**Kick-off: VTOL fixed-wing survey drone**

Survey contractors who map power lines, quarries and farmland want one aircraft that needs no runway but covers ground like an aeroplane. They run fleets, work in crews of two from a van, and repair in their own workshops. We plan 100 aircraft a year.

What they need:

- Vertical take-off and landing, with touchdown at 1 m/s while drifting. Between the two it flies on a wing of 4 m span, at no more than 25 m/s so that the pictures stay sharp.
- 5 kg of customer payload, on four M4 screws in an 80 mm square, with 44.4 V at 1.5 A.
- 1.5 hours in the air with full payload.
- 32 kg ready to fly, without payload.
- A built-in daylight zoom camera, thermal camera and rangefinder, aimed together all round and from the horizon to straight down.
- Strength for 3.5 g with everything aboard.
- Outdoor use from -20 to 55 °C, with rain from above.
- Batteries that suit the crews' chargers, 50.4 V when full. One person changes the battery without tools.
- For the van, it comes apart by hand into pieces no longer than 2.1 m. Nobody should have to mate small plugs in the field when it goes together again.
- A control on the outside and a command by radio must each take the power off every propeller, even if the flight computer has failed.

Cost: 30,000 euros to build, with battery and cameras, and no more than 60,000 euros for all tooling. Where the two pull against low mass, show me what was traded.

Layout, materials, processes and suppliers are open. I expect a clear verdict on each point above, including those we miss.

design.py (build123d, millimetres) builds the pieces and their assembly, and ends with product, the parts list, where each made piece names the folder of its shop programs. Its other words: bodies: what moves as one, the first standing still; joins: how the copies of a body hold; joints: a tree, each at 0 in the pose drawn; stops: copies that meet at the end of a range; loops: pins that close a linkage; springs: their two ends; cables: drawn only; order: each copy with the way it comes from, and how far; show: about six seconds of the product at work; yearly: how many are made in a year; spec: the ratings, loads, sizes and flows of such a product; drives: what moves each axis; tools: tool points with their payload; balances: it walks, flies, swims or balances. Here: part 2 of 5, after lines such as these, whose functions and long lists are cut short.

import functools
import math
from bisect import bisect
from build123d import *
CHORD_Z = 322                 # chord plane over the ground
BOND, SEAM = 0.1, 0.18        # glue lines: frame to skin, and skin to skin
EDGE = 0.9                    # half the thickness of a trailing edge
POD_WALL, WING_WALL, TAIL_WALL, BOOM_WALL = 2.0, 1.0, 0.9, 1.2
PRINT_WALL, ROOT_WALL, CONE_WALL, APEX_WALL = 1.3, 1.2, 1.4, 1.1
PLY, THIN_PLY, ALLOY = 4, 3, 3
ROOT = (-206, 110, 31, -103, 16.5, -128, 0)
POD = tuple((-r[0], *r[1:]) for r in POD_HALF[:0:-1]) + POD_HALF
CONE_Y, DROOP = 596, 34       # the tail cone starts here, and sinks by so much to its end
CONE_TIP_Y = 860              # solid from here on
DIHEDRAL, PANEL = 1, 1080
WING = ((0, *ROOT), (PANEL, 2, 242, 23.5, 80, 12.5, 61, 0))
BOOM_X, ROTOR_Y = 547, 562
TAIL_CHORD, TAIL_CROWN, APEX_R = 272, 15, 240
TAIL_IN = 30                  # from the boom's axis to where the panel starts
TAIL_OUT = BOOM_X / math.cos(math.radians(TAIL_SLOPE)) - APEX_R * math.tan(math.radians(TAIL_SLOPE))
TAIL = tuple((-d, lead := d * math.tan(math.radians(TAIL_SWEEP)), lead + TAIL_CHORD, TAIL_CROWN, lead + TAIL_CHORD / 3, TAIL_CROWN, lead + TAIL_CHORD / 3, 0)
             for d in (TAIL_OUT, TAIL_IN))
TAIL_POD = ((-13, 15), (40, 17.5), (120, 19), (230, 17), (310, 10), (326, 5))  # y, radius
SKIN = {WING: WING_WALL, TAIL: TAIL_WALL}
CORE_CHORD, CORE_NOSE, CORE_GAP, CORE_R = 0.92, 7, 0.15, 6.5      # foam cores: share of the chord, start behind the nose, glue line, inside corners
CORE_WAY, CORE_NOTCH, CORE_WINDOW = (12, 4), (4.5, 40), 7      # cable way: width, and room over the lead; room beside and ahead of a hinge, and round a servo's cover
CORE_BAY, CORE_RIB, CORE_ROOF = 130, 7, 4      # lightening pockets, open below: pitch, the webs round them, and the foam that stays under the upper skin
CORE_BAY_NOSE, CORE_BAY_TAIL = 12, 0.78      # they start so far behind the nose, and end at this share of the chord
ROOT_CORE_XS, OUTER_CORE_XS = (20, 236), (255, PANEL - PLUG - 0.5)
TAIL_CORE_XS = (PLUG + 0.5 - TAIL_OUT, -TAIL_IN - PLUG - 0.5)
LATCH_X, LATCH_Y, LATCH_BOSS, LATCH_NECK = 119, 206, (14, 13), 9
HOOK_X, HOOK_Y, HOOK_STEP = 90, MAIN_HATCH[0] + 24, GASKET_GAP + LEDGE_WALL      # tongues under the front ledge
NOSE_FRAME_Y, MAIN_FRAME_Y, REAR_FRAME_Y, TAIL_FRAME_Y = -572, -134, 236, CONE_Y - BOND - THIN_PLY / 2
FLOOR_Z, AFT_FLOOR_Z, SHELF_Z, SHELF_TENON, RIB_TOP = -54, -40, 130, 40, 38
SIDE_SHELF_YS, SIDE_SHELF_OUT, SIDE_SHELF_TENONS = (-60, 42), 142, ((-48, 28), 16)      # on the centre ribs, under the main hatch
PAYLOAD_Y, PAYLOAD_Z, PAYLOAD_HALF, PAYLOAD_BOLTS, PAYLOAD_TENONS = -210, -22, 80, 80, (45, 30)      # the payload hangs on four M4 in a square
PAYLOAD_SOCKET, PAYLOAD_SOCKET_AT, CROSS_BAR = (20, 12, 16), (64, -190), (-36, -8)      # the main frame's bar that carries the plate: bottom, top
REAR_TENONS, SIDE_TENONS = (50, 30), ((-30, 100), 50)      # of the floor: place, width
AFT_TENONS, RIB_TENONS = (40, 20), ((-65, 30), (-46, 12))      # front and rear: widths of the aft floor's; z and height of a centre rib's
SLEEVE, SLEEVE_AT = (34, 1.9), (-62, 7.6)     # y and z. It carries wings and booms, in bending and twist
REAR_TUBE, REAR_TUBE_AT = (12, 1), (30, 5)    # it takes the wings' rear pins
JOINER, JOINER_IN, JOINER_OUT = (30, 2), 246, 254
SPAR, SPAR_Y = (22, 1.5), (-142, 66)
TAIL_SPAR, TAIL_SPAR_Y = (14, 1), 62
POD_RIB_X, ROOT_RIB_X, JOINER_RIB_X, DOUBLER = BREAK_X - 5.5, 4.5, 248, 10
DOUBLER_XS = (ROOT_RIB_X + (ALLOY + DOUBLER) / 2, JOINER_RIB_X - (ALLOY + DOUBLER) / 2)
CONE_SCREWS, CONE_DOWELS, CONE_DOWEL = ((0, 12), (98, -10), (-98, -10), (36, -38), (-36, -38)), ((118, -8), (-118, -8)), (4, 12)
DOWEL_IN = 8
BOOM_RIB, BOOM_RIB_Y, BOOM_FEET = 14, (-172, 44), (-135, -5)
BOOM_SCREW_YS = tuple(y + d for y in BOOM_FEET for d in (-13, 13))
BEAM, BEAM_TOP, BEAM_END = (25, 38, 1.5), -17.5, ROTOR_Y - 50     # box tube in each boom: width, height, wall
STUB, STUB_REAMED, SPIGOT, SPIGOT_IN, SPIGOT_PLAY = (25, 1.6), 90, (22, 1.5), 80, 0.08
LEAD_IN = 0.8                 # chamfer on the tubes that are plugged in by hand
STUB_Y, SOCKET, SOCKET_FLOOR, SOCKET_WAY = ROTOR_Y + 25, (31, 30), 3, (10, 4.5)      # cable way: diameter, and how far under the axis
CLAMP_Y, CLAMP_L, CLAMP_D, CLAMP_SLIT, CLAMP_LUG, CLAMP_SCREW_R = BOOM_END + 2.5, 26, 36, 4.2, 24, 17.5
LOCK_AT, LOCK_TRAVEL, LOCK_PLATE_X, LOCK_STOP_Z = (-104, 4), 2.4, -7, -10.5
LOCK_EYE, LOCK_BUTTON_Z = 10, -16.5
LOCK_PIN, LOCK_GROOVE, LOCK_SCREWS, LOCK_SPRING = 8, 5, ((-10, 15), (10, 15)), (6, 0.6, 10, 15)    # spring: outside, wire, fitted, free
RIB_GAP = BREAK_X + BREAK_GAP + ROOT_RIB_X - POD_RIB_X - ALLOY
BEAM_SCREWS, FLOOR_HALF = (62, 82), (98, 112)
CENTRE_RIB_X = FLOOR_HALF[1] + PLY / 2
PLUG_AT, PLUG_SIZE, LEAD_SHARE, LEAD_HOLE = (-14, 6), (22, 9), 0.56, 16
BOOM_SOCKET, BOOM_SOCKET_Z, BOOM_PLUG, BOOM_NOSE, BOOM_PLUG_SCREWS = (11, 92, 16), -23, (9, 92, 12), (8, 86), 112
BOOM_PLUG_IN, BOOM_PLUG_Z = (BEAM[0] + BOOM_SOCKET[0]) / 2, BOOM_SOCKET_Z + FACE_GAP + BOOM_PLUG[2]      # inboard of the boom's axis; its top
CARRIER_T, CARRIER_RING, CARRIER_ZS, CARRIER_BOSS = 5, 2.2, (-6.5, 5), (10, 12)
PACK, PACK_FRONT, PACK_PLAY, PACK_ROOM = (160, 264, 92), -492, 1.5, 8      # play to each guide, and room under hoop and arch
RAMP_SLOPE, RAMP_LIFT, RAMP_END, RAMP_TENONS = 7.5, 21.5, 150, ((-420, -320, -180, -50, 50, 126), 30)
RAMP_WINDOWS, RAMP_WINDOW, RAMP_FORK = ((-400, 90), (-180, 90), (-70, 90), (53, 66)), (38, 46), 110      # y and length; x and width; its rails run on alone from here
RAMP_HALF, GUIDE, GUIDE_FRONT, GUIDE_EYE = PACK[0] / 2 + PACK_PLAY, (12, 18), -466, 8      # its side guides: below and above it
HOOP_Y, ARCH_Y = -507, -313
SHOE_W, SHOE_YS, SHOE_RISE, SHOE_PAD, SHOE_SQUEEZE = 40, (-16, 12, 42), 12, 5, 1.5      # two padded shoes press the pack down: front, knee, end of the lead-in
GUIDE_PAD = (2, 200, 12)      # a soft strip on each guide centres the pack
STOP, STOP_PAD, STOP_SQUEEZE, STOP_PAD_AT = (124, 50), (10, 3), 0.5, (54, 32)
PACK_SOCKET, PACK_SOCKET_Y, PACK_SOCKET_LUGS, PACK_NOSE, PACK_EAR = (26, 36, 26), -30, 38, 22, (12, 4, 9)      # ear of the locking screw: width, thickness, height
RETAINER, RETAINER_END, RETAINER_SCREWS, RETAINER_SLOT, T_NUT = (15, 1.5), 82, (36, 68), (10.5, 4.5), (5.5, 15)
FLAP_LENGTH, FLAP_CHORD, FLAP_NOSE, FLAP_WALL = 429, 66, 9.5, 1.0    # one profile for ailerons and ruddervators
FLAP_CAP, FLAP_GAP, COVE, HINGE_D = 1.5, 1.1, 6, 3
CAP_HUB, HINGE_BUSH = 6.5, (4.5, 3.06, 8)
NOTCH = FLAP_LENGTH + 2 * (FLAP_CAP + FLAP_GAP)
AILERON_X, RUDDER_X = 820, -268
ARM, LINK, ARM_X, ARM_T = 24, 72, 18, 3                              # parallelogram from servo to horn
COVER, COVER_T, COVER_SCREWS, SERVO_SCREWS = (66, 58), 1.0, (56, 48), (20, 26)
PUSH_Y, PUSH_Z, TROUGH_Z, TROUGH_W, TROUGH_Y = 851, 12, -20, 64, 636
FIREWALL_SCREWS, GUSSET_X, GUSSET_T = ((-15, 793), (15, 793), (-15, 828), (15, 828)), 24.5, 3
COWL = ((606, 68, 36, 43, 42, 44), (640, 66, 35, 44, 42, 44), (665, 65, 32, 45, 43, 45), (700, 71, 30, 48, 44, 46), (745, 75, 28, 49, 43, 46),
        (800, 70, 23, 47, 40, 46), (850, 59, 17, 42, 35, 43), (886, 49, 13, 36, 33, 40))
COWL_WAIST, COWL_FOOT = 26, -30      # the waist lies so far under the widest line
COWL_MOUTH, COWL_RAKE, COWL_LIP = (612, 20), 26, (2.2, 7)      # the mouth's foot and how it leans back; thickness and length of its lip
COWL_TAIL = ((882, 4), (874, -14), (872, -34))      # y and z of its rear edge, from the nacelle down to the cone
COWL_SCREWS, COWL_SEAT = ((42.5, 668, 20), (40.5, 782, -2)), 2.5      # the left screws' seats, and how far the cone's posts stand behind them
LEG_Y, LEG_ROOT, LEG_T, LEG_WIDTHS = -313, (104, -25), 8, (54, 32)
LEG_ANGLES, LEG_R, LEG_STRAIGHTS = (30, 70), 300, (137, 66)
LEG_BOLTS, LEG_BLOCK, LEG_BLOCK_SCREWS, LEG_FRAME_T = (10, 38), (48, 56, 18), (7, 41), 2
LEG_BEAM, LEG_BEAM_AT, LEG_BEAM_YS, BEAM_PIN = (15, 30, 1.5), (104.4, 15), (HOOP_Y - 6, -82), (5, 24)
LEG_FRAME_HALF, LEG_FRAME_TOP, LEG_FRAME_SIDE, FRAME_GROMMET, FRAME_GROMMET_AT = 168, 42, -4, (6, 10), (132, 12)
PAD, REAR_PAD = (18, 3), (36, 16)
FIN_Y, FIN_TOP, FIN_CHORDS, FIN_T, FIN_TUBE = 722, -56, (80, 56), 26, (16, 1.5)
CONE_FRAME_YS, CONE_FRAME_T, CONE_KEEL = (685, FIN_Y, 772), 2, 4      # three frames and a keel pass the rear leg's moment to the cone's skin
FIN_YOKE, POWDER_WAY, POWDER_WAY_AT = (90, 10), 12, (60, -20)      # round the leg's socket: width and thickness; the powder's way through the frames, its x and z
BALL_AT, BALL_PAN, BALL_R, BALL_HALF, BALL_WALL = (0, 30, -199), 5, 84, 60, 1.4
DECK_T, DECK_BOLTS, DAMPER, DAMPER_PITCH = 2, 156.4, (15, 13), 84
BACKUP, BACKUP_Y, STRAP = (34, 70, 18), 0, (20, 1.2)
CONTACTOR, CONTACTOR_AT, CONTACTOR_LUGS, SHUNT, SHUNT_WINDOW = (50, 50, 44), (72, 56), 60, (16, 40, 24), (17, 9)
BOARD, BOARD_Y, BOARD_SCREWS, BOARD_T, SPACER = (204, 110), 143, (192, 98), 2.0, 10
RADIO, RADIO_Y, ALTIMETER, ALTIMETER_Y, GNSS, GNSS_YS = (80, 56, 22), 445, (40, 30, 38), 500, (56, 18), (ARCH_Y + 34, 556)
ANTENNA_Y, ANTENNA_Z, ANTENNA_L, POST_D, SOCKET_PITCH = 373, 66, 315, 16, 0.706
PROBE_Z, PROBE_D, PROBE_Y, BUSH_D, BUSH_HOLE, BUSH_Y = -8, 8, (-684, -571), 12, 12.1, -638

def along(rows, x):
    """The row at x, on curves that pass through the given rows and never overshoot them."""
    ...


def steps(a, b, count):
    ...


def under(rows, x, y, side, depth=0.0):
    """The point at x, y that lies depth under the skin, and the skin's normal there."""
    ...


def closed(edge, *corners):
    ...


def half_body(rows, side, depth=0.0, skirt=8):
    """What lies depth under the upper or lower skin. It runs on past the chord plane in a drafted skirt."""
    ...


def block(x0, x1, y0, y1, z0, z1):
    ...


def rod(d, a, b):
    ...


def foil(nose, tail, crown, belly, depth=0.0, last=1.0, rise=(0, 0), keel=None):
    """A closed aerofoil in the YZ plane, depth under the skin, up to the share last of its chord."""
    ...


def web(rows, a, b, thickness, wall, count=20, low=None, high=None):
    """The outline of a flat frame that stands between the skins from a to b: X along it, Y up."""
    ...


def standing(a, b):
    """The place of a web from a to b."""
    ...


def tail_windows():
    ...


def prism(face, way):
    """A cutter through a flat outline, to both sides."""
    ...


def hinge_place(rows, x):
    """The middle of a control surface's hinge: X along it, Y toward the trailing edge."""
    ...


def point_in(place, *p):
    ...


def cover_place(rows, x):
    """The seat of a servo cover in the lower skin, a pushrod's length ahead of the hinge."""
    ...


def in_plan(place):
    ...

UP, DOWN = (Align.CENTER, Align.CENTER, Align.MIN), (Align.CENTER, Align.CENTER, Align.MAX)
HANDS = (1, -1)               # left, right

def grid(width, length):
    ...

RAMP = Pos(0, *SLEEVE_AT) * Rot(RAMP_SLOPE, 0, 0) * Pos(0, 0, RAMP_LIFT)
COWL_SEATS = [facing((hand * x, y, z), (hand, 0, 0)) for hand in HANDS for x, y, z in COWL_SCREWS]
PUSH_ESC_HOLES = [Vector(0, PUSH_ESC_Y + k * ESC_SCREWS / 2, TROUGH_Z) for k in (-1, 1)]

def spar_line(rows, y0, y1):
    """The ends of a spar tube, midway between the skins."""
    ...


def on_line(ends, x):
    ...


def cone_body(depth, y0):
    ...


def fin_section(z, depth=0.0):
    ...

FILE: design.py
def fin_frames():
    """What stands in the cone's hollow round the rear leg's socket."""
    half, thick = FIN_YOKE[0] / 2, FIN_YOKE[1] / 2
    with BuildPart() as frames:
        add([block(-150, 150, y - CONE_FRAME_T / 2, y + CONE_FRAME_T / 2, -100, 60) for y in CONE_FRAME_YS])
        add(block(-CONE_KEEL / 2, CONE_KEEL / 2, CONE_Y, CONE_FRAME_YS[-1], -100, TROUGH_Z - 1))
        add([block(-half, half, FIN_Y - thick, FIN_Y + thick, -100, 60), block(-thick, thick, CONE_FRAME_YS[0], FIN_Y, -100, TROUGH_Z - 1)])
        add([rod(POWDER_WAY, (x, CONE_Y, z), (x, CONE_TIP_Y, z)) for x, z in both_sides(POWDER_WAY_AT)], mode=Mode.SUBTRACT)
    return frames.part


def make_tail_cone():
    with BuildPart() as cone:
        add(cone_body(0, CONE_Y))
        with BuildPart(mode=Mode.SUBTRACT):
            add(cone_body(CONE_WALL, CONE_Y + CONE_WALL))
            add(block(-100, 100, CONE_TIP_Y, 900, -100, 60), mode=Mode.SUBTRACT)
            add(block(-TROUGH_W / 2 - CONE_WALL, TROUGH_W / 2 + CONE_WALL, TROUGH_Y - CONE_WALL, 900, TROUGH_Z - 2.5, 60), mode=Mode.SUBTRACT)
            add(block(-CONE_WALL / 2, CONE_WALL / 2, CONE_Y, 900, -100, TROUGH_Z - 1), mode=Mode.SUBTRACT)          # keel
            add(fin_frames(), mode=Mode.SUBTRACT)
            add([rod(13, (x, y, -100), (x, y, TROUGH_Z - 1)) for x, y in FIREWALL_SCREWS], mode=Mode.SUBTRACT)
            add(rod(FIN_TUBE[0] + 10, (0, FIN_Y, -100), (0, FIN_Y, TROUGH_Z - 1)), mode=Mode.SUBTRACT)
            add([rod(9, (p.X, p.Y, -100), (p.X, p.Y, TROUGH_Z - 1)) for p in PUSH_ESC_HOLES], mode=Mode.SUBTRACT)
            add([rod(9, (x, CONE_Y, z), (x, CONE_Y + 12, z)) for x, z in CONE_SCREWS + CONE_DOWELS], mode=Mode.SUBTRACT)
        add([prism(face.moved(standing((0, CONE_Y), (1, CONE_Y))), (0, 4, 0)) for face in tail_windows().faces()], mode=Mode.SUBTRACT)
        add(Solid.make_loft([fin_section(FIN_TOP), fin_section(FIN_TOP + 16)], True) - cone_body(CONE_WALL / 2, CONE_Y))
        for x, y, z in COWL_SCREWS:
            add(block(COWL_SEAT - x, x - COWL_SEAT, y - 6, y + 6, z - 14, z + 5))
        add(block(-TROUGH_W / 2, TROUGH_W / 2, TROUGH_Y, 900, TROUGH_Z, 60), mode=Mode.SUBTRACT)
        add(block(-24, 24, TROUGH_Y - 5, TROUGH_Y + 1, TROUGH_Z + 2, 10), mode=Mode.SUBTRACT)                           # cable way
        add(rod(FIN_TUBE[0] + 2 * BOND, (0, FIN_Y, -100), (0, FIN_Y, TROUGH_Z - 4)), mode=Mode.SUBTRACT)
        add([rod(2.3, (-x, y, z), (x, y, z)) for x, y, z in COWL_SCREWS], mode=Mode.SUBTRACT)
        add([rod(2.3, (x, CONE_Y, z), (x, CONE_Y + 10, z)) for x, z in CONE_SCREWS], mode=Mode.SUBTRACT)
        add([rod(CONE_DOWEL[0] + BOND, (x, CONE_Y, z), (x, CONE_Y + DOWEL_IN, z)) for x, z in CONE_DOWELS], mode=Mode.SUBTRACT)
        add([rod(2.3, (p.X, p.Y, TROUGH_Z - 10), p) for p in PUSH_ESC_HOLES], mode=Mode.SUBTRACT)
        add([rod(5, (x, y, TROUGH_Z - 11), (x, y, TROUGH_Z)) for x, y in FIREWALL_SCREWS], mode=Mode.SUBTRACT)
    return cone.part


def cowl_section(y, depth):
    """A round nacelle that narrows to a waist, and flares again to its foot."""
    top, mid, half, waist, foot = along(COWL, y)
    flank = [(foot - depth, COWL_FOOT - depth), ((foot + 2 * waist) / 3 - depth, (COWL_FOOT + mid - COWL_WAIST) / 2 - 3), (waist - depth, mid - COWL_WAIST)]
    flank += [((half - depth) * math.cos(turn), mid + (top - mid - depth) * math.sin(turn)) for turn in steps(0, math.pi / 2, 4)]
    return closed(Edge.make_spline([Vector(x, y, z) for x, z in flank + [(-x, z) for x, z in flank[-2::-1]]], parameters=list(range(2 * len(flank) - 1))))


def cowl_body(depth):
    return Solid.make_loft([cowl_section(y, depth) for y in steps(COWL[0][0] - depth, COWL[-1][0] + depth, 16)])


def make_cowl():
    """Its scoop leads air over the pusher's controller and motor, and out round the hub."""
    rake = math.radians(COWL_RAKE)
    mouth = Plane((0, *COWL_MOUTH), z_dir=(0, math.cos(rake), -math.sin(rake)))
    with BuildPart() as cowl:
        add(cowl_body(0))
        with BuildPart(mode=Mode.SUBTRACT):
            add([cowl_body(COWL_LIP[0]), cowl_body(PRINT_WALL).split(mouth.offset(COWL_LIP[1]))])
            with Locations(*(seat * Pos(0, 0, 2 * BOND - COWL_SEAT) for seat in COWL_SEATS)):
                Cylinder(4.6, 12, align=UP, mode=Mode.SUBTRACT)
        split(bisect_by=mouth)
        with BuildSketch(Plane.YZ):
            with BuildLine():
                ThreePointArc(*COWL_TAIL)
                Polyline(COWL_TAIL[-1], (COWL_TAIL[-1][0], -60), (920, -60), (920, 80), (COWL_TAIL[0][0], 80), COWL_TAIL[0])
            make_face()
        extrude(amount=60, both=True, mode=Mode.SUBTRACT)
        with Locations(*COWL_SEATS):
            Cylinder(3.2, 6, align=UP, mode=Mode.SUBTRACT)
            Cylinder(1.65, 4, align=DOWN, mode=Mode.SUBTRACT)
        add(half_body(POD, 1, 0, 90).moved(Pos(0, 0, 0.3)), mode=Mode.SUBTRACT)
    return cowl.part


def make_rear_leg():
    sole = REAR_PAD[1] - CHORD_Z
    with BuildPart() as leg:
        add(Solid.make_loft([fin_section(FIN_TOP - BOND), fin_section(sole)], True))
        add(Solid.make_loft([fin_section(FIN_TOP - 12, PRINT_WALL), fin_section(sole + 16, PRINT_WALL)], True), mode=Mode.SUBTRACT)
        add(rod(FIN_TUBE[0] + 2 * BOND, (0, FIN_Y, sole + 4), (0, FIN_Y, 0)), mode=Mode.SUBTRACT)
        add(rod(8, (0, FIN_Y + 20, FIN_TOP - 20), (0, FIN_Y + 20, 0)), mode=Mode.SUBTRACT)      # the powder's way out
    return leg.part


WING_SPAR = spar_line(WING, *SPAR_Y)
TAIL_SPAR_LINE = spar_line(TAIL, TAIL[0][1] + TAIL_SPAR_Y, TAIL[1][1] + TAIL_SPAR_Y)

HINGES = {WING: hinge_place(WING, AILERON_X), TAIL: hinge_place(TAIL, RUDDER_X)}
COVERS = {WING: cover_place(WING, AILERON_X), TAIL: cover_place(TAIL, RUDDER_X)}
LEG_AT = Location((LEG_ROOT[0], LEG_Y, LEG_ROOT[1]), (0, LEG_ANGLES[0], 0))
LEG_TURN = LEG_ANGLES[1] - LEG_ANGLES[0]
LEG_END = Pos(LEG_STRAIGHTS[0], 0, -LEG_R) * Rot(0, LEG_TURN, 0) * Pos(LEG_STRAIGHTS[1], 0, LEG_R)
FOOT_AT = Pos(round(point_in(LEG_AT * LEG_END, 0, 0, 0).X) + 1, LEG_Y, PAD[1] - CHORD_Z)
LEG_SIDE_SCREWS = [point_in(LEG_AT, x, 0, (LEG_T + LEG_BLOCK[2]) / 2) for x in LEG_BLOCK_SCREWS]


def holes(spots, d):
    """Round holes for a sketch."""
    return [Face(Wire.make_circle(d / 2, Plane((*p, 0)))) for p in spots]


def both_sides(*spots):
    return [(hand * x, y) for x, y in spots for hand in HANDS]


def symmetric(half, radius):
    """A rounded outline from the corners of its left half."""
    with BuildSketch() as outline:
        Polygon(*half, *((-x, y) for x, y in half[::-1]), align=None)
        fillet(outline.vertices(), radius)
    return outline.sketch


def across(y, half, thickness, **flat):
    return web(POD, (-half, y), (half, y), thickness, POD_WALL, max(round(half / 6), 24), **flat)


def tenons(spots, across, along_, play=0.0):
    """Tenons for a sketch, or with play their mortises."""
    return [Face.make_rect(across + 2 * play, along_ + 2 * play, Plane((*p, 0))) for p in spots]


def ramp_z(y, up=0.0):
    """The height at y of a plane that lies so far over the ramp."""
    slope = math.radians(RAMP_SLOPE)
    return SLEEVE_AT[1] + (RAMP_LIFT + up) / math.cos(slope) + (y - SLEEVE_AT[0]) * math.tan(slope)


def pack_way(y, thickness):
    """Where the ramp, its guides and the pack pass a frame."""
    low, high = (lambda up: ramp_z(y - thickness / 2, up) - BOND), (lambda up: ramp_z(y + thickness / 2, up) + BOND)
    inner, outer = RAMP_HALF - BOND, RAMP_HALF + PLY + BOND
    half = [(inner, low(-PLY)), (inner, low(-GUIDE[0])), (outer, low(-GUIDE[0])), (outer, high(PACK[2] + PACK_ROOM))]
    return Face(Wire.make_polygon([(x, z, 0) for x, z in half] + [(-x, z, 0) for x, z in half[::-1]]))


def beam_slots():
    return tenons(both_sides(LEG_BEAM_AT), *LEG_BEAM[:2], 1.5 * BOND)


def payload_mortises():
    return tenons(both_sides((PAYLOAD_TENONS[0], PAYLOAD_Z + PLY / 2)), PAYLOAD_TENONS[1], PLY, BOND)


def make_nose_frame():
    with BuildPart() as frame:
        with BuildSketch():
            add(across(NOSE_FRAME_Y, 92, PLY))
            add(symmetric([(50, 28), (50, 66), (20, 88)], 8), mode=Mode.SUBTRACT)
            add(holes([(0, PROBE_Z)], PROBE_D + 2 * BOND), mode=Mode.SUBTRACT)
            with Locations((0, -61)):      # the hose's way
                RectangleRounded(44, 38, 4, mode=Mode.SUBTRACT)
        extrude(amount=PLY / 2, both=True)
    return frame.part


def make_pack_hoop():
    with BuildPart() as frame:
        with BuildSketch():
            add(across(HOOP_Y, 126, PLY))
            add([pack_way(HOOP_Y, PLY), *beam_slots()], mode=Mode.SUBTRACT)
            add(symmetric([(54, 88), (54, 96), (24, 114)], 4), mode=Mode.SUBTRACT)
            with Locations((0, -58)):
                SlotOverall(100, 26, mode=Mode.SUBTRACT)
        extrude(amount=PLY / 2, both=True)
    return frame.part


def make_pack_arch():
    """Holds the pack's rear end down, and props the leg beams against the upper shell."""
    with BuildPart() as frame:
        with BuildSketch():
            add(across(ARCH_Y, FLOOR_HALF[1], PLY, low=LEG_BEAM_AT[1] - LEG_BEAM[1] / 2))
            add([pack_way(ARCH_Y, PLY), *beam_slots()], mode=Mode.SUBTRACT)
            add(holes(both_sides((46, 122)), 26) + tenons([(0, SHELF_Z - PLY / 2)], SHELF_TENON, PLY, BOND), mode=Mode.SUBTRACT)
        extrude(amount=PLY / 2, both=True)
    return frame.part


SHOE_Z = SHOE_PAD - SHOE_SQUEEZE
SHOE_SOLE = [(SHOE_YS[0], SHOE_Z), (SHOE_YS[1], SHOE_Z), (SHOE_YS[2], SHOE_Z + SHOE_RISE)]


def make_pack_shoe():
    """It straddles the hoop or the arch, and leads the pack in under it. z = 0 is the pack's top."""
    (front, _), _, (end, lip) = SHOE_SOLE
    with BuildPart() as shoe:
        with BuildSketch(Plane.YZ):
            Polygon(*SHOE_SOLE, (end, lip + 2.5), (front / 2, lip + 2.5), (front, SHOE_Z + 3), align=None)
        extrude(amount=SHOE_W / 2, both=True)
        with Locations(Rot(-RAMP_SLOPE, 0, 0) * Pos(0, 0, ramp_z(PLY / 2, PACK_ROOM) - ramp_z(0))):
            Box(SHOE_W + 2, PLY + 2 * BOND, 20, align=UP, mode=Mode.SUBTRACT)
    return shoe.part


def make_shoe_pad():
    """At its free thickness; the pack squeezes it by a third."""
    with BuildPart() as pad:
        with BuildSketch(Plane.YZ):
            Polygon(*((y, z - SHOE_PAD) for y, z in SHOE_SOLE), *SHOE_SOLE[::-1], align=None)
        extrude(amount=SHOE_W / 2 - 2, both=True)
    return pad.part


def make_guide_pad():
    """At its free thickness; the pack squeezes it by a quarter."""
    with BuildPart() as pad:
        Box(*GUIDE_PAD)
    return pad.part


def make_ramp():
    """Its rails carry the pack all the way to where it is lifted out."""
    x, width = RAMP_WINDOW
    with BuildPart() as ramp:
        with BuildSketch():
            add(symmetric([(STOP[0] / 2, PACK_FRONT - 14), (RAMP_HALF, GUIDE_FRONT - 4), (RAMP_HALF, RAMP_END), (x + width / 2, RAMP_END), (x + width / 2, RAMP_FORK)], 4))
            add(tenons(both_sides(*((RAMP_HALF, y) for y in RAMP_TENONS[0])), 2 * PLY, RAMP_TENONS[1]))
            for y, length in RAMP_WINDOWS:
                with Locations(*both_sides((x, y))):
                    SlotOverall(length, width, rotation=90, mode=Mode.SUBTRACT)
            add(holes([(0, y) for y in RETAINER_SCREWS], T_NUT[0]), mode=Mode.SUBTRACT)
        extrude(amount=-PLY)
    return ramp.part


def make_ramp_guide():
    """Guides the pack, and carries the ramp on the centre sleeve and the rear tube."""
    (y0, z0), (y1, z1) = eyes = [tuple(point_in(RAMP.inverse(), 0, *at))[1:] for at in (SLEEVE_AT, REAR_TUBE_AT)]
    big, small = SLEEVE[0] / 2 + GUIDE_EYE, REAR_TUBE[0] / 2 + GUIDE_EYE - 1
    with BuildPart() as guide:
        with BuildSketch():
            Polygon((GUIDE_FRONT, -GUIDE[0]), (-56, -GUIDE[0]), (y0 - big / 2, z0 - big), (y0 + big / 2, z0 - big), ((y0 + y1) / 2, -2 * GUIDE[0]), (y1 - small / 2, z1 - small),
                    (y1 + small / 2, z1 - small), (RAMP_FORK + 10, -GUIDE[0]), (RAMP_END, -GUIDE[0]), (RAMP_END, GUIDE[1]), (GUIDE_FRONT, GUIDE[1]), align=None)
            add(holes(eyes[:1], SLEEVE[0] + 2 * BOND) + holes(eyes[1:], REAR_TUBE[0] + 2 * BOND), mode=Mode.SUBTRACT)
            add(tenons([(y, -PLY / 2) for y in RAMP_TENONS[0]], RAMP_TENONS[1], PLY, BOND), mode=Mode.SUBTRACT)
        extrude(amount=PLY / 2, both=True)
    return guide.part


STOP_FACE = PACK_FRONT - STOP_PAD[1] + STOP_SQUEEZE


def make_pack_stop():
    """A wedge between the nose frame and the pack, which carries the pack's buffers."""
    width, height = STOP
    frame = lambda z: (point_in(RAMP.inverse(), 0, NOSE_FRAME_Y + PLY / 2, ramp_z(NOSE_FRAME_Y + PLY / 2, z)).Y, z)
    with BuildPart() as stop:
        with BuildSketch(Plane.YZ):
            Polygon(frame(0), (STOP_FACE, 0), (STOP_FACE, height), frame(height), align=None)
        extrude(amount=width / 2, both=True)
        with Locations(*((x, PACK_FRONT, height / 2) for x, _ in both_sides((25, 0)))):
            Box(40, 60, height - 12, mode=Mode.SUBTRACT)
    return stop.part


RETAINER_FROM = PACK_FRONT + PACK[1]


def make_retainer():
    """It is pushed against the pack and clamped by its thumb screws, under the main hatch. Its slots take up a pack's length."""
    side, wall = RETAINER
    with BuildPart() as bar:
        with BuildSketch(Plane.XZ.offset(-RETAINER_END)):
            with Locations((0, side / 2)):
                Rectangle(side, side)
                Rectangle(side - 2 * wall, side - 2 * wall, mode=Mode.SUBTRACT)
        extrude(amount=RETAINER_END - RETAINER_FROM)
        with BuildSketch():
            with Locations(*((0, y) for y in RETAINER_SCREWS)):
                SlotOverall(*RETAINER_SLOT, rotation=90)
        extrude(amount=side, mode=Mode.SUBTRACT)
    return bar.part


def make_nose_shelf():
    """Carries the front GNSS receiver behind the arch, under the crown of the nose."""
    with BuildPart() as shelf:
        with BuildSketch():
            add(symmetric([(32, ARCH_Y + PLY / 2), (32, GNSS_YS[0]), (16, GNSS_YS[0] + GNSS[0] / 2)], 4))
            add(tenons([(0, ARCH_Y + PLY / 2)], SHELF_TENON, 2 * PLY))
        extrude(amount=-PLY)
    return shelf.part

def make_side_shelf():
    """The left one carries the pack's socket and the current sensor, the right one the back-up battery."""
    (front, back), guide = SIDE_SHELF_YS, RAMP_HALF + PLY + BOND
    with BuildPart() as shelf:
        with BuildSketch():
            with Locations(((guide + SIDE_SHELF_OUT) / 2, (front + back) / 2)):
                RectangleRounded(SIDE_SHELF_OUT - guide, back - front, 4)
            add(tenons([(CENTRE_RIB_X, y) for y in SIDE_SHELF_TENONS[0]], PLY, SIDE_SHELF_TENONS[1], BOND), mode=Mode.SUBTRACT)
            add(tenons([(CENTRE_RIB_X + k * (BACKUP[0] / 2 + 1.5), BACKUP_Y) for k in (-1, 1)], 3, STRAP[0] + 2), mode=Mode.SUBTRACT)
            add(holes([(CENTRE_RIB_X + k * PACK_SOCKET_LUGS / 2, PACK_SOCKET_Y) for k in (-1, 1)], T_NUT[0]), mode=Mode.SUBTRACT)
        extrude(amount=PLY / 2, both=True)
    return shelf.part


def make_payload_plate():
    """The roof of the payload bay, between the rear leg frame and the main frame."""
    front, back = LEG_FRAME_YS[1] + LEG_FRAME_T / 2, MAIN_FRAME_Y - PLY / 2
    with BuildPart() as plate:
        with BuildSketch():
            add(symmetric([(PAYLOAD_HALF, front), (PAYLOAD_HALF, back)], 4))
            add(tenons(both_sides(*((PAYLOAD_TENONS[0], y) for y in (front, back))), PAYLOAD_TENONS[1], 2 * PLY))
            add(holes(centres(grid(PAYLOAD_BOLTS, PAYLOAD_BOLTS), PAYLOAD_Y), T_NUT[0]), mode=Mode.SUBTRACT)
            add(tenons([PAYLOAD_SOCKET_AT], *PAYLOAD_SOCKET[:2], BOND), mode=Mode.SUBTRACT)
        extrude(amount=PLY)
    return plate.part


def leg_frame(y):
    """Its ears close round the leg beams."""
    ear = LEG_BEAM_AT[0] + LEG_BEAM[0] / 2 + 10
    with BuildPart() as frame:
        with BuildSketch():
            add(across(y, LEG_FRAME_HALF, LEG_FRAME_T, high=LEG_FRAME_TOP))
            add(symmetric([(LEG_FRAME_HALF + 1, -150), (LEG_FRAME_HALF + 1, LEG_FRAME_SIDE), (ear, LEG_FRAME_TOP + 1)], 0.5), mode=Mode.INTERSECT)
            add([pack_way(y, LEG_FRAME_T), *beam_slots()], mode=Mode.SUBTRACT)
            add(holes(both_sides((58, -64)), 54) + holes([(0, -68)], 46) + holes(both_sides(FRAME_GROMMET_AT), FRAME_GROMMET[1]), mode=Mode.SUBTRACT)
            add(holes(both_sides(*((p.X, p.Z) for p in LEG_SIDE_SCREWS)), 5.5) + payload_mortises() * (y > LEG_Y), mode=Mode.SUBTRACT)
        extrude(amount=LEG_FRAME_T / 2, both=True)
    return frame.part


LEG_FRAME_YS = [LEG_Y + k * (LEG_BLOCK[1] + LEG_FRAME_T) / 2 for k in (-1, 1)]
BEAM_PIN_YS = [y + k * ((LEG_FRAME_T + BEAM_PIN[0]) / 2 + BOND) for k, y in zip((-1, 1), LEG_FRAME_YS)]


def make_front_leg_frame():
    return leg_frame(LEG_FRAME_YS[0])


def make_rear_leg_frame():
    return leg_frame(LEG_FRAME_YS[1])


def make_leg_beam():
    """Two cross pins hold the leg frames between them."""
    width, height, wall = LEG_BEAM
    with BuildPart() as beam:
        with BuildSketch(Plane.XZ.offset(-LEG_BEAM_YS[1])):
            Rectangle(width, height)
            Rectangle(width - 2 * wall, height - 2 * wall, mode=Mode.SUBTRACT)
        extrude(amount=LEG_BEAM_YS[1] - LEG_BEAM_YS[0])
        add([rod(BEAM_PIN[0] + BOND, (-width, y, 0), (width, y, 0)) for y in BEAM_PIN_YS], mode=Mode.SUBTRACT)
    return beam.part


def make_main_frame():
    guide = RAMP_HALF + PLY + 2.5
    with BuildPart() as frame:
        with BuildSketch():
            add(across(MAIN_FRAME_Y, BOOM_X - BOOM_RIB / 2 - BOND, PLY))
            add(symmetric([(FLOOR_HALF[0] + 7, FLOOR_Z - PLY), (FLOOR_HALF[0] + 7, CROSS_BAR[0])], 6), mode=Mode.SUBTRACT)
            add(symmetric([(guide, CROSS_BAR[1]), (guide, LEG_FRAME_TOP), (128, LEG_FRAME_TOP), (128, 66), (106, 92), (84, 116), (40, 134)], 6), mode=Mode.SUBTRACT)
            add(beam_slots() + payload_mortises(), mode=Mode.SUBTRACT)
            for x, z, d in ((164, 10, 56), (232, 12, 48), (300, 11, 34), (370, 9, 28), (440, 7, 26)):
                add(holes(both_sides((x, z)), d), mode=Mode.SUBTRACT)
            add(holes([(0, -94)], 44), mode=Mode.SUBTRACT)
            add(tenons(both_sides((CENTRE_RIB_X, RIB_TENONS[0][0])), PLY, RIB_TENONS[0][1], BOND), mode=Mode.SUBTRACT)
        extrude(amount=PLY / 2, both=True)
    return frame.part


def make_rear_frame():
    with BuildPart() as frame:
        with BuildSketch():
            add(across(REAR_FRAME_Y, 290, PLY))
            add(symmetric([(110, -32), (150, 6), (96, 50), (40, 72)], 10), mode=Mode.SUBTRACT)
            add(holes(both_sides((190, 3)), 30), mode=Mode.SUBTRACT)
            add(tenons(both_sides((CENTRE_RIB_X, RIB_TENONS[1][0])), PLY, RIB_TENONS[1][1], BOND), mode=Mode.SUBTRACT)
            add(tenons(both_sides((REAR_TENONS[0], FLOOR_Z - PLY / 2)), REAR_TENONS[1], PLY, BOND), mode=Mode.SUBTRACT)
            add(tenons([(0, AFT_FLOOR_Z - PLY / 2)], AFT_TENONS[0], PLY, BOND), mode=Mode.SUBTRACT)
        extrude(amount=PLY / 2, both=True)
    return frame.part


def make_tail_frame():
    with BuildPart() as frame:
        with BuildSketch():
            add(across(TAIL_FRAME_Y, 136, THIN_PLY))
            add(tail_windows(), mode=Mode.SUBTRACT)
            add(holes(CONE_SCREWS, 3.3) + holes(CONE_DOWELS, CONE_DOWEL[0] + 2 * BOND), mode=Mode.SUBTRACT)
            add(tenons([(0, AFT_FLOOR_Z - PLY / 2)], AFT_TENONS[1], PLY, BOND), mode=Mode.SUBTRACT)
        extrude(amount=THIN_PLY / 2, both=True)
    return frame.part


def make_centre_rib():
    """Hangs the floor and the frames from the wing's two tubes."""
    front, back = MAIN_FRAME_Y + PLY / 2, REAR_FRAME_Y - PLY / 2
    with BuildPart() as rib:
        with BuildSketch():
            add(web(POD, (CENTRE_RIB_X, front), (CENTRE_RIB_X, back), PLY, POD_WALL))
            Polygon((front - 1, RIB_TOP), (SIDE_SHELF_YS[1], RIB_TOP), (70, 14), (back + 1, -30), (back + 1, 150), (front - 1, 150), align=None, mode=Mode.SUBTRACT)
            add(tenons([(y, RIB_TOP) for y in SIDE_SHELF_TENONS[0]], SIDE_SHELF_TENONS[1], 2 * PLY))
            add(tenons([(BACKUP_Y, RIB_TOP)], STRAP[0] + 4, 6), mode=Mode.SUBTRACT)      # the strap's way
            for y, (z, height) in zip((front, back), RIB_TENONS):
                add(tenons([(y, z)], 2 * PLY, height))
            add(holes([SLEEVE_AT], SLEEVE[0] + 2 * BOND) + holes([REAR_TUBE_AT], REAR_TUBE[0] + 2 * BOND), mode=Mode.SUBTRACT)
            add(tenons([(y, FLOOR_Z - PLY / 2) for y in SIDE_TENONS[0]], SIDE_TENONS[1], PLY, BOND), mode=Mode.SUBTRACT)
            for y, length in ((-100, 26), (-25, 40), (46, 56)):      # cable ways
                with Locations((y, -23)):
                    SlotOverall(length, 20, mode=Mode.SUBTRACT)
        extrude(amount=PLY / 2, both=True)
    return rib.part


def centres(places, y=0):
    return [(p.position.X, p.position.Y + y) for p in places]


def make_floor():
    """It carries the avionics and the contactor; the gimbal hangs under it."""
    narrow, wide = FLOOR_HALF
    front, back = MAIN_FRAME_Y - PLY, REAR_FRAME_Y - PLY / 2
    with BuildPart() as floor:
        with BuildSketch():
            add(symmetric([(narrow, front), (narrow, MAIN_FRAME_Y + 10), (wide, MAIN_FRAME_Y + 40), (wide, 200), (90, back)], 5))
            add(tenons(both_sides((REAR_TENONS[0], back)), REAR_TENONS[1], 2 * PLY))
            add(tenons(both_sides(*((wide, y) for y in SIDE_TENONS[0])), 2 * PLY, SIDE_TENONS[1]))
            add(holes([(CONTACTOR_AT[0] + k * CONTACTOR_LUGS / 2, CONTACTOR_AT[1]) for k in (-1, 1)], T_NUT[0]), mode=Mode.SUBTRACT)
            with Locations((0, BOARD_Y)):
                RectangleRounded(130, 58, 12, mode=Mode.SUBTRACT)
            add(holes([BALL_AT[:2]], 44) + holes([(-82, BALL_AT[1])], 34), mode=Mode.SUBTRACT)
            add(holes(centres(grid(DAMPER_PITCH, DAMPER_PITCH), BALL_AT[1]) + centres(grid(*BOARD_SCREWS), BOARD_Y), 3.4), mode=Mode.SUBTRACT)
        extrude(amount=-PLY)
    return floor.part


RADIO_LUGS, ALTIMETER_LUGS = RADIO[0] + 10, ALTIMETER[0] + 10
AFT_SPACERS = both_sides((RADIO_LUGS / 2, RADIO_Y), (ALTIMETER_LUGS / 2, ALTIMETER_Y))      # under the rear hatch


def make_aft_floor():
    front, back = REAR_FRAME_Y + PLY / 2, TAIL_FRAME_Y - THIN_PLY / 2
    with BuildPart() as floor:
        with BuildSketch():
            add(symmetric([(78, front), (46, back)], 4))
            add(tenons([(0, front)], AFT_TENONS[0], 2 * PLY) + tenons([(0, back)], AFT_TENONS[1], 2 * THIN_PLY))
            add(holes([(0, ANTENNA_Y)], 12 + 2 * BOND) + holes([(0, 300)], 60) + holes([(0, ALTIMETER_Y)], 26), mode=Mode.SUBTRACT)
            add(holes([(36, ANTENNA_Y)], 16) + holes(AFT_SPACERS, 3.4), mode=Mode.SUBTRACT)
        extrude(amount=-PLY)
    return floor.part


def make_pod_rib():
    with BuildPart() as rib:
        with BuildSketch():
            add(web(POD, (POD_RIB_X, ROOT[0] + 9), (POD_RIB_X, ROOT[1] - 26), ALLOY, POD_WALL))
            add(holes([SLEEVE_AT], SLEEVE[0] + 2 * BOND) + holes([REAR_TUBE_AT], REAR_TUBE[0] + 2 * BOND) + holes([LOCK_AT], LOCK_PIN + 0.4), mode=Mode.SUBTRACT)
            add(holes([(LOCK_AT[0] + y, LOCK_AT[1] + z) for y, z in LOCK_SCREWS], 3.3) + holes([(-148, 7)], 26), mode=Mode.SUBTRACT)
            with Locations(PLUG_AT):
                RectangleRounded(PLUG_SIZE[0] + 2 * BOND, PLUG_SIZE[1] + 2 * BOND, 2, mode=Mode.SUBTRACT)
        extrude(amount=ALLOY / 2, both=True)
    return rib.part


def boom_rib_outline():
    front, back = BOOM_RIB_Y
    top = [(y, under(POD, BOOM_X, y, 1, POD_WALL + BOND)[0].Z) for y in steps(back, front, 12)]
    a, b = BOOM_FEET
    with BuildSketch() as outline:
        with BuildLine():
            Spline(*top)
            FilletPolyline(top[-1], (front, -7), (a - 28, -8), (a - 19, BEAM_TOP), (a + 19, BEAM_TOP), (a + 25, -13), (SLEEVE_AT[0], -11.9), (b - 22, -9.3),
                           (b - 19, BEAM_TOP), (b + 19, BEAM_TOP), (b + 21.5, -5.6), (back, -3.5), top[0], radius=3.5)
        make_face()
    return outline.sketch


BOOM_RIB_BORES = ((SLEEVE_AT, SLEEVE[0] + 0.1), (REAR_TUBE_AT, REAR_TUBE[0] + 0.1), ((-101, 8), 24), ((-22, 13), 14))


def make_boom_rib():
    """The hardpoint of a boom; its two feet stand through the lower skin."""
    with BuildPart() as rib:
        extrude(boom_rib_outline(), BOOM_RIB, dir=(0, 0, -1))
        for at, d in BOOM_RIB_BORES:
            with Locations(at):
                Hole(d / 2)
        add([rod(5, (y, BEAM_TOP, -BOOM_RIB / 2), (y, BEAM_TOP + 17, -BOOM_RIB / 2)) for y in BOOM_SCREW_YS], mode=Mode.SUBTRACT)
    return rib.part


def make_plug_carrier():
    """It sits on the centre sleeve against a boom rib, and holds the boom's plug. Z points inboard, and Y up."""
    low, high = (z - SLEEVE_AT[1] for z in CARRIER_ZS)
    (boss, depth), seat, reach = CARRIER_BOSS, BOOM_PLUG_Z - SLEEVE_AT[1], BOOM_PLUG_IN - BOOM_RIB / 2
    with BuildPart() as carrier:
        with BuildSketch():
            Circle(SLEEVE[0] / 2 + CARRIER_RING)
            with Locations((0, (low + high) / 2)):
                Rectangle(BOOM_PLUG_SCREWS + boss, high - low)
            Circle(SLEEVE[0] / 2 + BOND, mode=Mode.SUBTRACT)
        extrude(amount=CARRIER_T)
        for x in (-BOOM_PLUG_SCREWS / 2, BOOM_PLUG_SCREWS / 2):
            add([block(x - boss / 2, x + boss / 2, low, high, 0, reach + boss / 2), block(x - boss / 2, x + boss / 2, seat, low, reach - boss / 2, reach + boss / 2)])
            add(rod(2.3, (x, seat, reach), (x, seat + depth, reach)), mode=Mode.SUBTRACT)
    return carrier.part


def tube(size, length):
    with BuildPart() as piece:
        with BuildSketch():
            Circle(size[0] / 2)
            Circle(size[0] / 2 - size[1], mode=Mode.SUBTRACT)
        extrude(amount=length)
    return piece.part


CENTRE_SPAN = 2 * POD_RIB_X + ALLOY
SPAR_ENDS = [on_line(WING_SPAR, x) for x in (ROOT_RIB_X - 1, PANEL - 1)]
TAIL_SPAR_ENDS = [on_line(TAIL_SPAR_LINE, x) for x in (-TAIL_OUT + 1, -TAIL_IN - 1)]
SPAR_L, TAIL_SPAR_L = (round((b - a).length) for a, b in (SPAR_ENDS, TAIL_SPAR_ENDS))
HINGE_L, FIN_TUBE_L = round(NOTCH) + 10, TROUGH_Z - 4 + CHORD_Z - REAR_PAD[1] - 4
STUB_L, SPIGOT_L = CLAMP_Y + CLAMP_L - STUB_Y, 2 * SPIGOT_IN - TAIL_POD[0][0]
PIN_Y, PIN_HOLE = CLAMP_Y + CLAMP_L / 2, 4.2      # the safety screw goes up through collar, stub and spigot
STUB_SLIT = (4, CLAMP_L + 8)


def make_centre_sleeve():
    return tube(SLEEVE, CENTRE_SPAN)


def make_rear_tube():
    return tube(REAR_TUBE, CENTRE_SPAN)


def make_joiner_tube():
    with BuildPart() as joiner:
        add(tube(JOINER, JOINER_IN + JOINER_OUT))
        chamfer(joiner.faces().sort_by(Axis.Z)[0].outer_wire().edges(), LEAD_IN)
    return joiner.part


def make_wing_spar():
    return tube(SPAR, SPAR_L)


def make_tail_spar():
    return tube(TAIL_SPAR, TAIL_SPAR_L)


def make_rear_leg_tube():
    return tube(FIN_TUBE, FIN_TUBE_L)


def make_hinge_rod():
    with BuildPart() as pin:
        Cylinder(HINGE_D / 2, HINGE_L)
    return pin.part


def make_hatch_tongue():
    with BuildPart() as tongue:
        with BuildSketch(Plane.YZ):
            Polygon((22, 0), (-2, 0), (-2, -HOOK_STEP), (-14, -HOOK_STEP), (-18, -HOOK_STEP - 2), (-18, -HOOK_STEP - 4), (22, -HOOK_STEP - 4), align=None)
        extrude(amount=6, both=True)
    return tongue.part


def make_latch_boss():
    """Its neck stands through ledge and gasket, and the hatch seats on it. Its hole is blind, so that no rain passes."""
    d, length = LATCH_BOSS
    with BuildPart() as boss:
        Cylinder(LATCH_NECK / 2, length, align=DOWN)
        with Locations((0, 0, -length)):
            Cylinder(d / 2, length - HOOK_STEP, align=UP)
        chamfer(boss.edges().sort_by(Axis.Z)[0], 2)
        Hole(2.5, length - 1.5)
    return boss.part


# ================================================================ outer wings and wing locks
def rise(x):
    return x * math.sin(math.radians(DIHEDRAL))


def lead_spot(x):
    nose, tail = along(WING, x)[:2]
    return nose + LEAD_SHARE * (tail - nose), 6


def wing_rib(x, thickness, extras, back=None):
    nose, tail = along(WING, x)[:2]
    spar = on_line(WING_SPAR, x)
    with BuildPart() as rib:
        with BuildSketch():
            add(web(WING, (x, nose + (20 if back else CORE_NOSE)), (x, back or tail - 22), thickness, WING_WALL))
            with Locations((spar.Y, spar.Z)):
                SlotOverall(SPAR[0] + 0.6 + 0.2 * thickness, SPAR[0] + 2 * BOND, mode=Mode.SUBTRACT)
            add(holes([(SLEEVE_AT[0], SLEEVE_AT[1] - rise(x))], JOINER[0] + 2 * BOND) + list(extras), mode=Mode.SUBTRACT)
        extrude(amount=thickness / 2, both=True)
    return rib.part


def make_root_rib():
    with BuildSketch() as ways:
        with Locations(Pos(0, -rise(ROOT_RIB_X))):
            with Locations(PLUG_AT):
                RectangleRounded(PLUG_SIZE[0] + 2 * BOND, PLUG_SIZE[1] + 2 * BOND, 2)
            with Locations(LOCK_AT, REAR_TUBE_AT):
                Circle(3.1)
    return wing_rib(ROOT_RIB_X, ALLOY, ways.sketch.faces())


def make_joiner_rib():
    return wing_rib(JOINER_RIB_X, ALLOY, holes([lead_spot(JOINER_RIB_X)], LEAD_HOLE))


# The doublers lengthen the seats in which spar and joiner hand the wing's moment to each other
def make_root_doubler():
    return wing_rib(DOUBLER_XS[0], DOUBLER, holes([LOCK_AT], 17), SLEEVE_AT[0] + 28)


def make_joiner_doubler():
    return wing_rib(DOUBLER_XS[1], DOUBLER, [], SLEEVE_AT[0] + 28)


def riblet_line(rows, end):
    return [tuple(point_in(in_plan(HINGES[rows]), end * (NOTCH + THIN_PLY + 0.2) / 2, y, 0))[:2] for y in (-36, 44)]


def false_spar_line(rows):
    return [tuple(point_in(in_plan(HINGES[rows]), end * NOTCH / 2, -FLAP_NOSE - 3.5, 0))[:2] for end in (-1, 1)]


def riblet(rows, end):
    """It closes the notch at one end and carries the hinge rod."""
    line = riblet_line(rows, end)
    eye = point_in(standing(*line).inverse() * HINGES[rows], end * NOTCH / 2, 0, 0)
    with BuildPart() as rib:
        with BuildSketch():
            add(web(rows, *line, THIN_PLY, SKIN[rows], 8))
            add(holes([(eye.X, eye.Y)], HINGE_D + 2 * BOND) + holes([(eye.X - 24, eye.Y)], 9), mode=Mode.SUBTRACT)
        extrude(amount=THIN_PLY / 2, both=True)
    return rib.part


def false_spar(rows):
    with BuildPart() as spar:
        extrude(web(rows, *false_spar_line(rows), THIN_PLY, SKIN[rows], 4), THIN_PLY / 2, both=True)
    return spar.part


def make_inner_aileron_riblet():
    return riblet(WING, -1)


def make_outer_aileron_riblet():
    return riblet(WING, 1)


def make_tail_riblet():
    return riblet(TAIL, 1)


def make_wing_false_spar():
    return false_spar(WING)


def make_tail_false_spar():
    return false_spar(TAIL)


# The aileron's and the ruddervator's lead, in their panels
ROOT_WAY = [Vector(ROOT_CORE_XS[0], *PLUG_AT), Vector(JOINER_RIB_X, *lead_spot(JOINER_RIB_X))]
SERVO_WAYS = {WING: [ROOT_WAY[1], point_in(COVERS[WING], -COVER[0] / 2, 10, 12)], TAIL: [Vector(0, 99, 0), point_in(in_plan(COVERS[TAIL]), COVER[0] / 2, 10, 0)]}


def core_section(rows, x):
    nose, tail, crown, _, belly = along(rows, x)[:5]
    return foil(nose, tail, crown, belly, SKIN[rows] + CORE_GAP, CORE_CHORD + 0.02).moved(Pos(x, 0, 0))


def core_outline(rows, xs):
    """A core from above. Where it reaches a control surface, it is notched for that, its false spar, its riblets and its servo."""
    edge = lambda x, share, back=0.0: (x, (row := along(rows, x))[0] + share * (row[1] - row[0]) + back)
    with BuildSketch() as outline:
        Polygon(*(edge(x, 0, CORE_NOSE + 0.3) for x in xs), *(edge(x, CORE_CHORD) for x in xs[::-1]), align=None)
        if xs[0] < HINGES[rows].position.X < xs[1]:
            hinge_, cover = in_plan(HINGES[rows]), (in_plan(HINGES[rows]).inverse() * COVERS[rows]).position
            end, half, front = HINGE_L / 2 + CORE_NOTCH[0] if rows is WING else HINGE_L, COVER[0] / 2 + CORE_WINDOW, cover.Y - COVER[1] / 2 - CORE_WINDOW
            with BuildSketch(mode=Mode.PRIVATE) as notch:
                add(symmetric([(half, front), (half, -CORE_NOTCH[1]), (end, -CORE_NOTCH[1]), (end, 2 * FLAP_CHORD)], CORE_R))
            add(notch.sketch.moved(hinge_), mode=Mode.SUBTRACT)
    return outline.sketch


def past_ends(ends, xs, reach=20):
    return [on_line(ends, xs[0] - reach), on_line(ends, xs[1] + reach)]


def chord_line(rows, share):
    return [Vector(x, nose + share * (tail - nose), 0) for x, nose, tail, *_ in rows]


def notch_line(rows):
    return [point_in(in_plan(HINGES[rows]), x, -CORE_NOTCH[1], 0) for x in (-NOTCH, NOTCH)]


def pockets(rows, x0, x1, front, back):
    """A row of pockets between two edges, each a line and its half width: their corners, and the height of their roofs. The tail's go right through."""
    ends, row = steps(x0 + CORE_RIB / 2, x1 - CORE_RIB / 2, math.ceil((x1 - x0) / CORE_BAY)), []
    for a, b in zip(ends, ends[1:]):
        xs = a + CORE_RIB / 2, b - CORE_RIB / 2
        corners = [(x, on_line(line, x).Y + way * (half + CORE_RIB)) for (line, half), way in ((front, 1), (back, -1)) for x in xs[::way]]
        roof = math.floor(min(under(rows, x, y, 1, SKIN[rows] + CORE_GAP + CORE_ROOF)[0].Z for x, y in corners))
        row.append((corners, TAIL_CROWN if rows is TAIL else roof))
    return row


def pocket_outline(corners):
    with BuildSketch() as outline:
        Polygon(*corners, align=None)
        fillet(outline.vertices(), CORE_R)
    return outline.sketch


JOINER_LINE = [Vector(x, SLEEVE_AT[0], SLEEVE_AT[1] - rise(x)) for x in ROOT_CORE_XS]
WING_NOSE, WING_REAR, TAIL_FRONT = (chord_line(WING, 0), CORE_BAY_NOSE), (chord_line(WING, CORE_BAY_TAIL), 0), (chord_line(TAIL, 0), CORE_BAY_NOSE)
SPAR_BED, TAIL_SPAR_BED, JOINER_BED = (WING_SPAR, SPAR[0] / 2), (TAIL_SPAR_LINE, TAIL_SPAR[0] / 2), (JOINER_LINE, JOINER[0] / 2)
ROOT_LEAD, OUTER_LEAD, TAIL_LEAD = ((way, CORE_WAY[0] / 2) for way in (ROOT_WAY, SERVO_WAYS[WING], SERVO_WAYS[TAIL]))
SERVO_BAY = COVER[0] / 2 + CORE_WINDOW + 2 * CORE_RIB
ROOT_POCKETS = [pocket for edges in ((WING_NOSE, SPAR_BED), (JOINER_BED, ROOT_LEAD), (ROOT_LEAD, WING_REAR)) for pocket in pockets(WING, *ROOT_CORE_XS, *edges)]
OUTER_POCKETS = (pockets(WING, *OUTER_CORE_XS, WING_NOSE, SPAR_BED) + pockets(WING, OUTER_CORE_XS[0], AILERON_X - SERVO_BAY + CORE_RIB, SPAR_BED, OUTER_LEAD)
                 + pockets(WING, AILERON_X + SERVO_BAY, OUTER_CORE_XS[1], SPAR_BED, (notch_line(WING), 0))
                 + pockets(WING, OUTER_CORE_XS[0], AILERON_X - HINGE_L / 2 - CORE_RIB, OUTER_LEAD, WING_REAR))
TAIL_POCKETS = (pockets(TAIL, *TAIL_CORE_XS, TAIL_FRONT, TAIL_SPAR_BED) + pockets(TAIL, TAIL_CORE_XS[0], RUDDER_X - SERVO_BAY - 2 * CORE_RIB, TAIL_SPAR_BED, (notch_line(TAIL), 0))
                + pockets(TAIL, RUDDER_X + SERVO_BAY - 2 * CORE_RIB, TAIL_CORE_XS[1], TAIL_SPAR_BED, TAIL_LEAD))
# Each core: its panel and its ends; its channels (diameter, axis, open above or below); its lead's way, which is open below; and its pockets
ROOT_CORE = (WING, ROOT_CORE_XS, ((SPAR[0] + 2 * CORE_GAP, WING_SPAR, 1), (JOINER[0] + 4 * CORE_GAP, JOINER_LINE, -1)), ROOT_WAY, ROOT_POCKETS)
OUTER_CORE = (WING, OUTER_CORE_XS, ((SPAR[0] + 2 * CORE_GAP, WING_SPAR, 1),), SERVO_WAYS[WING], OUTER_POCKETS)
TAIL_CORE = (TAIL, TAIL_CORE_XS, ((TAIL_SPAR[0] + 2 * CORE_GAP, TAIL_SPAR_LINE, 1),), SERVO_WAYS[TAIL], TAIL_POCKETS)


def way_roof(way):
    """The ends of a cable way's roof."""
    run = (way[1] - way[0]).normalized() * CORE_WAY[0]
    return [Vector(p.X, p.Y, way[0].Z + CORE_WAY[1]) for p in (way[0] - run, way[1] + run)]


def foam_core(rows, xs, channels, way, bays, hand=1):      # the foam is the rigid, closed-cell kind
    """Bonded to both skins, it keeps them from buckling. The spar lies in a channel, and bears on its floor in flight."""
    with BuildPart() as foam:
        add(Solid.make_loft([core_section(rows, x) for x in (xs[0] - 1, xs[1] + 1)], True))
        extrude(core_outline(rows, xs), 50, both=True, mode=Mode.INTERSECT)
        for d, axis, side in channels:
            start, end = past_ends(axis, xs)
            with BuildSketch(Plane(start, Vector(0, 0, side).cross(end - start), end - start)):
                with Locations((0, d)):
                    SlotCenterToCenter(2 * d, d, rotation=90)
            extrude(amount=(end - start).length, mode=Mode.SUBTRACT)
        start, end = way_roof(way)
        with BuildSketch(Plane((start + end) / 2, end - start, (0, 0, 1))):
            SlotCenterToCenter((end - start).length, CORE_WAY[0])
        extrude(amount=-50, mode=Mode.SUBTRACT)
        for corners, roof in bays:
            extrude(pocket_outline(corners).moved(Pos(0, 0, roof)), 50, (0, 0, -1), mode=Mode.SUBTRACT)
        if hand < 0:
            mirror(about=Plane.YZ, mode=Mode.REPLACE)
    return foam.part


def make_left_root_core():
    return foam_core(*ROOT_CORE)


def make_right_root_core():
    return foam_core(*ROOT_CORE, -1)


def make_left_outer_core():
    return foam_core(*OUTER_CORE)


def make_right_outer_core():
    return foam_core(*OUTER_CORE, -1)


def make_tail_core():
    return foam_core(*TAIL_CORE)


def turned(profile):
    """A piece turned about Z from its corners (radius, z)."""
    with BuildPart() as piece:
        with BuildSketch(Plane.XZ):
            Polygon(*profile, align=None)
        revolve(axis=Axis.Z)
    return piece.part


STUD = [(0, -11), (2.4, -11), (3, -10.4), (3, -2), (2.3, -2), (2.3, 0)]      # M6, with its relief
GROOVE_Z = RIB_GAP + ALLOY - LOCK_PLATE_X
LOCK_PIN_PROFILE = STUD + [(6, 0), (6, RIB_GAP), (LOCK_PIN / 2, RIB_GAP), (LOCK_PIN / 2, GROOVE_Z - 1.4), (LOCK_GROOVE / 2, GROOVE_Z - 1.4),
                           (LOCK_GROOVE / 2, GROOVE_Z + 1.4), (LOCK_PIN / 2, GROOVE_Z + 1.4), (LOCK_PIN / 2, GROOVE_Z + 3), (1.5, GROOVE_Z + 9), (0, GROOVE_Z + 9)]
REAR_PIN_PROFILE = STUD + [(6, 0), (6, RIB_GAP - 0.5), (4.93, RIB_GAP - 0.5), (4.93, 42), (3.5, 46), (0, 46)]
LINK_BUSH_PROFILE = [(1.55, 0), (2.25, 0), (2.25, 5.4), (1.55, 5.4)]
PROBE_BUSH_PROFILE = [(PROBE_D / 2 + 0.05, 0), (BUSH_D / 2, 0), (BUSH_D / 2, 20), (PROBE_D / 2 + 0.9, 30), (PROBE_D / 2 + 0.05, 30)]
POST_L = ANTENNA_Z - AFT_FLOOR_Z
POST_PROFILE = [(5, -PLY), (6, -PLY), (6, 0), (POST_D / 2, 0), (POST_D / 2, POST_L), (3.175, POST_L), (3.175, POST_L - 18), (5, POST_L - 19.1)]   # 1/4-36 socket


def make_lock_pin():
    return turned(LOCK_PIN_PROFILE)


def make_rear_pin():
    return turned(REAR_PIN_PROFILE)


def make_link_bush():
    return turned(LINK_BUSH_PROFILE)


def make_probe_bush():
    return turned(PROBE_BUSH_PROFILE)


def make_antenna_post():
    return turned(POST_PROFILE)


def make_lock_housing():
    """X is the pin's axis; the face x = 0 lies on the pod's rib."""
    with BuildPart() as housing:
        with BuildSketch(Plane.YZ):
            with Locations((0, 4.5)):
                RectangleRounded(29, 36, 3)
        extrude(amount=2 * LOCK_PLATE_X)
        with Locations((LOCK_PLATE_X, 0, -20)):
            Box(2.5, 14.5, 33, align=UP, mode=Mode.SUBTRACT)
            Cylinder(LOCK_SPRING[0] / 2 + 0.3, 40, align=UP, mode=Mode.SUBTRACT)
        for y, z, d in ((0, 0, LOCK_PIN + 0.5), (0, LOCK_STOP_Z, 2 + BOND), *((y, z, 2.3) for y, z in LOCK_SCREWS)):
            add(rod(d, (1, y, z), (-20, y, z)), mode=Mode.SUBTRACT)
    return housing.part


def make_lock_slider():
    with BuildPart() as slider:
        with BuildSketch():
            flank = [(4, LOCK_BUTTON_Z - 3), (4, LOCK_BUTTON_Z), (7, LOCK_BUTTON_Z), (7, 10), (2, 10), (2, 13)]
            Polygon(*flank, *((-x, y) for x, y in flank[::-1]), align=None)
            add(holes([(0, (LOCK_GROOVE - LOCK_EYE) / 2 + 0.1)], LOCK_EYE), mode=Mode.SUBTRACT)
            with Locations((0, LOCK_STOP_Z - LOCK_TRAVEL / 2)):
                SlotOverall(LOCK_TRAVEL + 2.1, 2.1, rotation=90, mode=Mode.SUBTRACT)
        extrude(amount=1, both=True)
    return slider.part


def make_lock_button():
    with BuildPart() as button:
        Cylinder(6, 4.8, align=DOWN)
        fillet(button.edges().sort_by(Axis.Z)[0], 1.5)
        Box(2.2, 8.2, 3.1, align=DOWN, mode=Mode.SUBTRACT)
    return button.part


def make_lock_spring():      # the coil is drawn as its envelope
    return tube(LOCK_SPRING[:2], LOCK_SPRING[2])


# ================================================================ control surfaces
FLAP_TAPER = math.asin((FLAP_NOSE - EDGE) / FLAP_CHORD)


def flap_outline(depth=0.0, back=FLAP_CHORD):
    r = FLAP_NOSE - depth
    shoulder = (r * math.sin(FLAP_TAPER), r * math.cos(FLAP_TAPER))
    end = shoulder[1] - (back - shoulder[0]) * math.tan(FLAP_TAPER)
    with BuildSketch() as outline:
        with BuildLine():
            ThreePointArc(shoulder, (-r, 0), (shoulder[0], -shoulder[1]))
            Polyline((shoulder[0], -shoulder[1]), (back, -end), (back, end), shoulder)
        make_face()
    return outline.sketch


def flap_section():
    with BuildSketch() as cells:
        add(flap_outline(FLAP_WALL, FLAP_CHORD - 4))
        with Locations((18, 0)):
            Rectangle(FLAP_WALL, 30, mode=Mode.SUBTRACT)
    return flap_outline() - cells.sketch

def make_control_surface():
    with BuildPart() as flap:
        with BuildSketch(Plane.YZ):
            add(flap_section())
        extrude(amount=FLAP_LENGTH / 2, both=True)
    return flap.part


def make_surface_cap():
    """Its hub reaches into the nose of the profile, and holds the hinge's bush."""
    with BuildPart() as cap:
        extrude(flap_outline(), FLAP_CAP, dir=(0, 0, 1))
        Cylinder(FLAP_NOSE - FLAP_WALL - BOND, CAP_HUB, align=DOWN)
        chamfer(cap.edges().sort_by(Axis.Z)[0], 0.6)
        Hole(HINGE_BUSH[0] / 2 + BOND / 2)
    return cap.part


def make_horn():
    flank = lambda y: (y, y * math.tan(FLAP_TAPER) - FLAP_NOSE / math.cos(FLAP_TAPER) - BOND / 2)
    with BuildPart() as horn:
        with BuildSketch(Plane.YZ):
            Polygon(flank(3), flank(33), (33, flank(33)[1] - 1.6), (3, flank(3)[1] - 1.6), align=None)
        extrude(amount=9, both=True)
        with BuildSketch(Plane.YZ):
            Polygon((4, flank(4)[1] - 1), (30, flank(30)[1] - 1), (3, 1 - ARM - 4), (-4, 1 - ARM), align=None)
            with Locations((0, -ARM)):
                Circle(5)
                Circle(1.6, mode=Mode.SUBTRACT)
        extrude(amount=ARM_T / 2, both=True)
    return horn.part
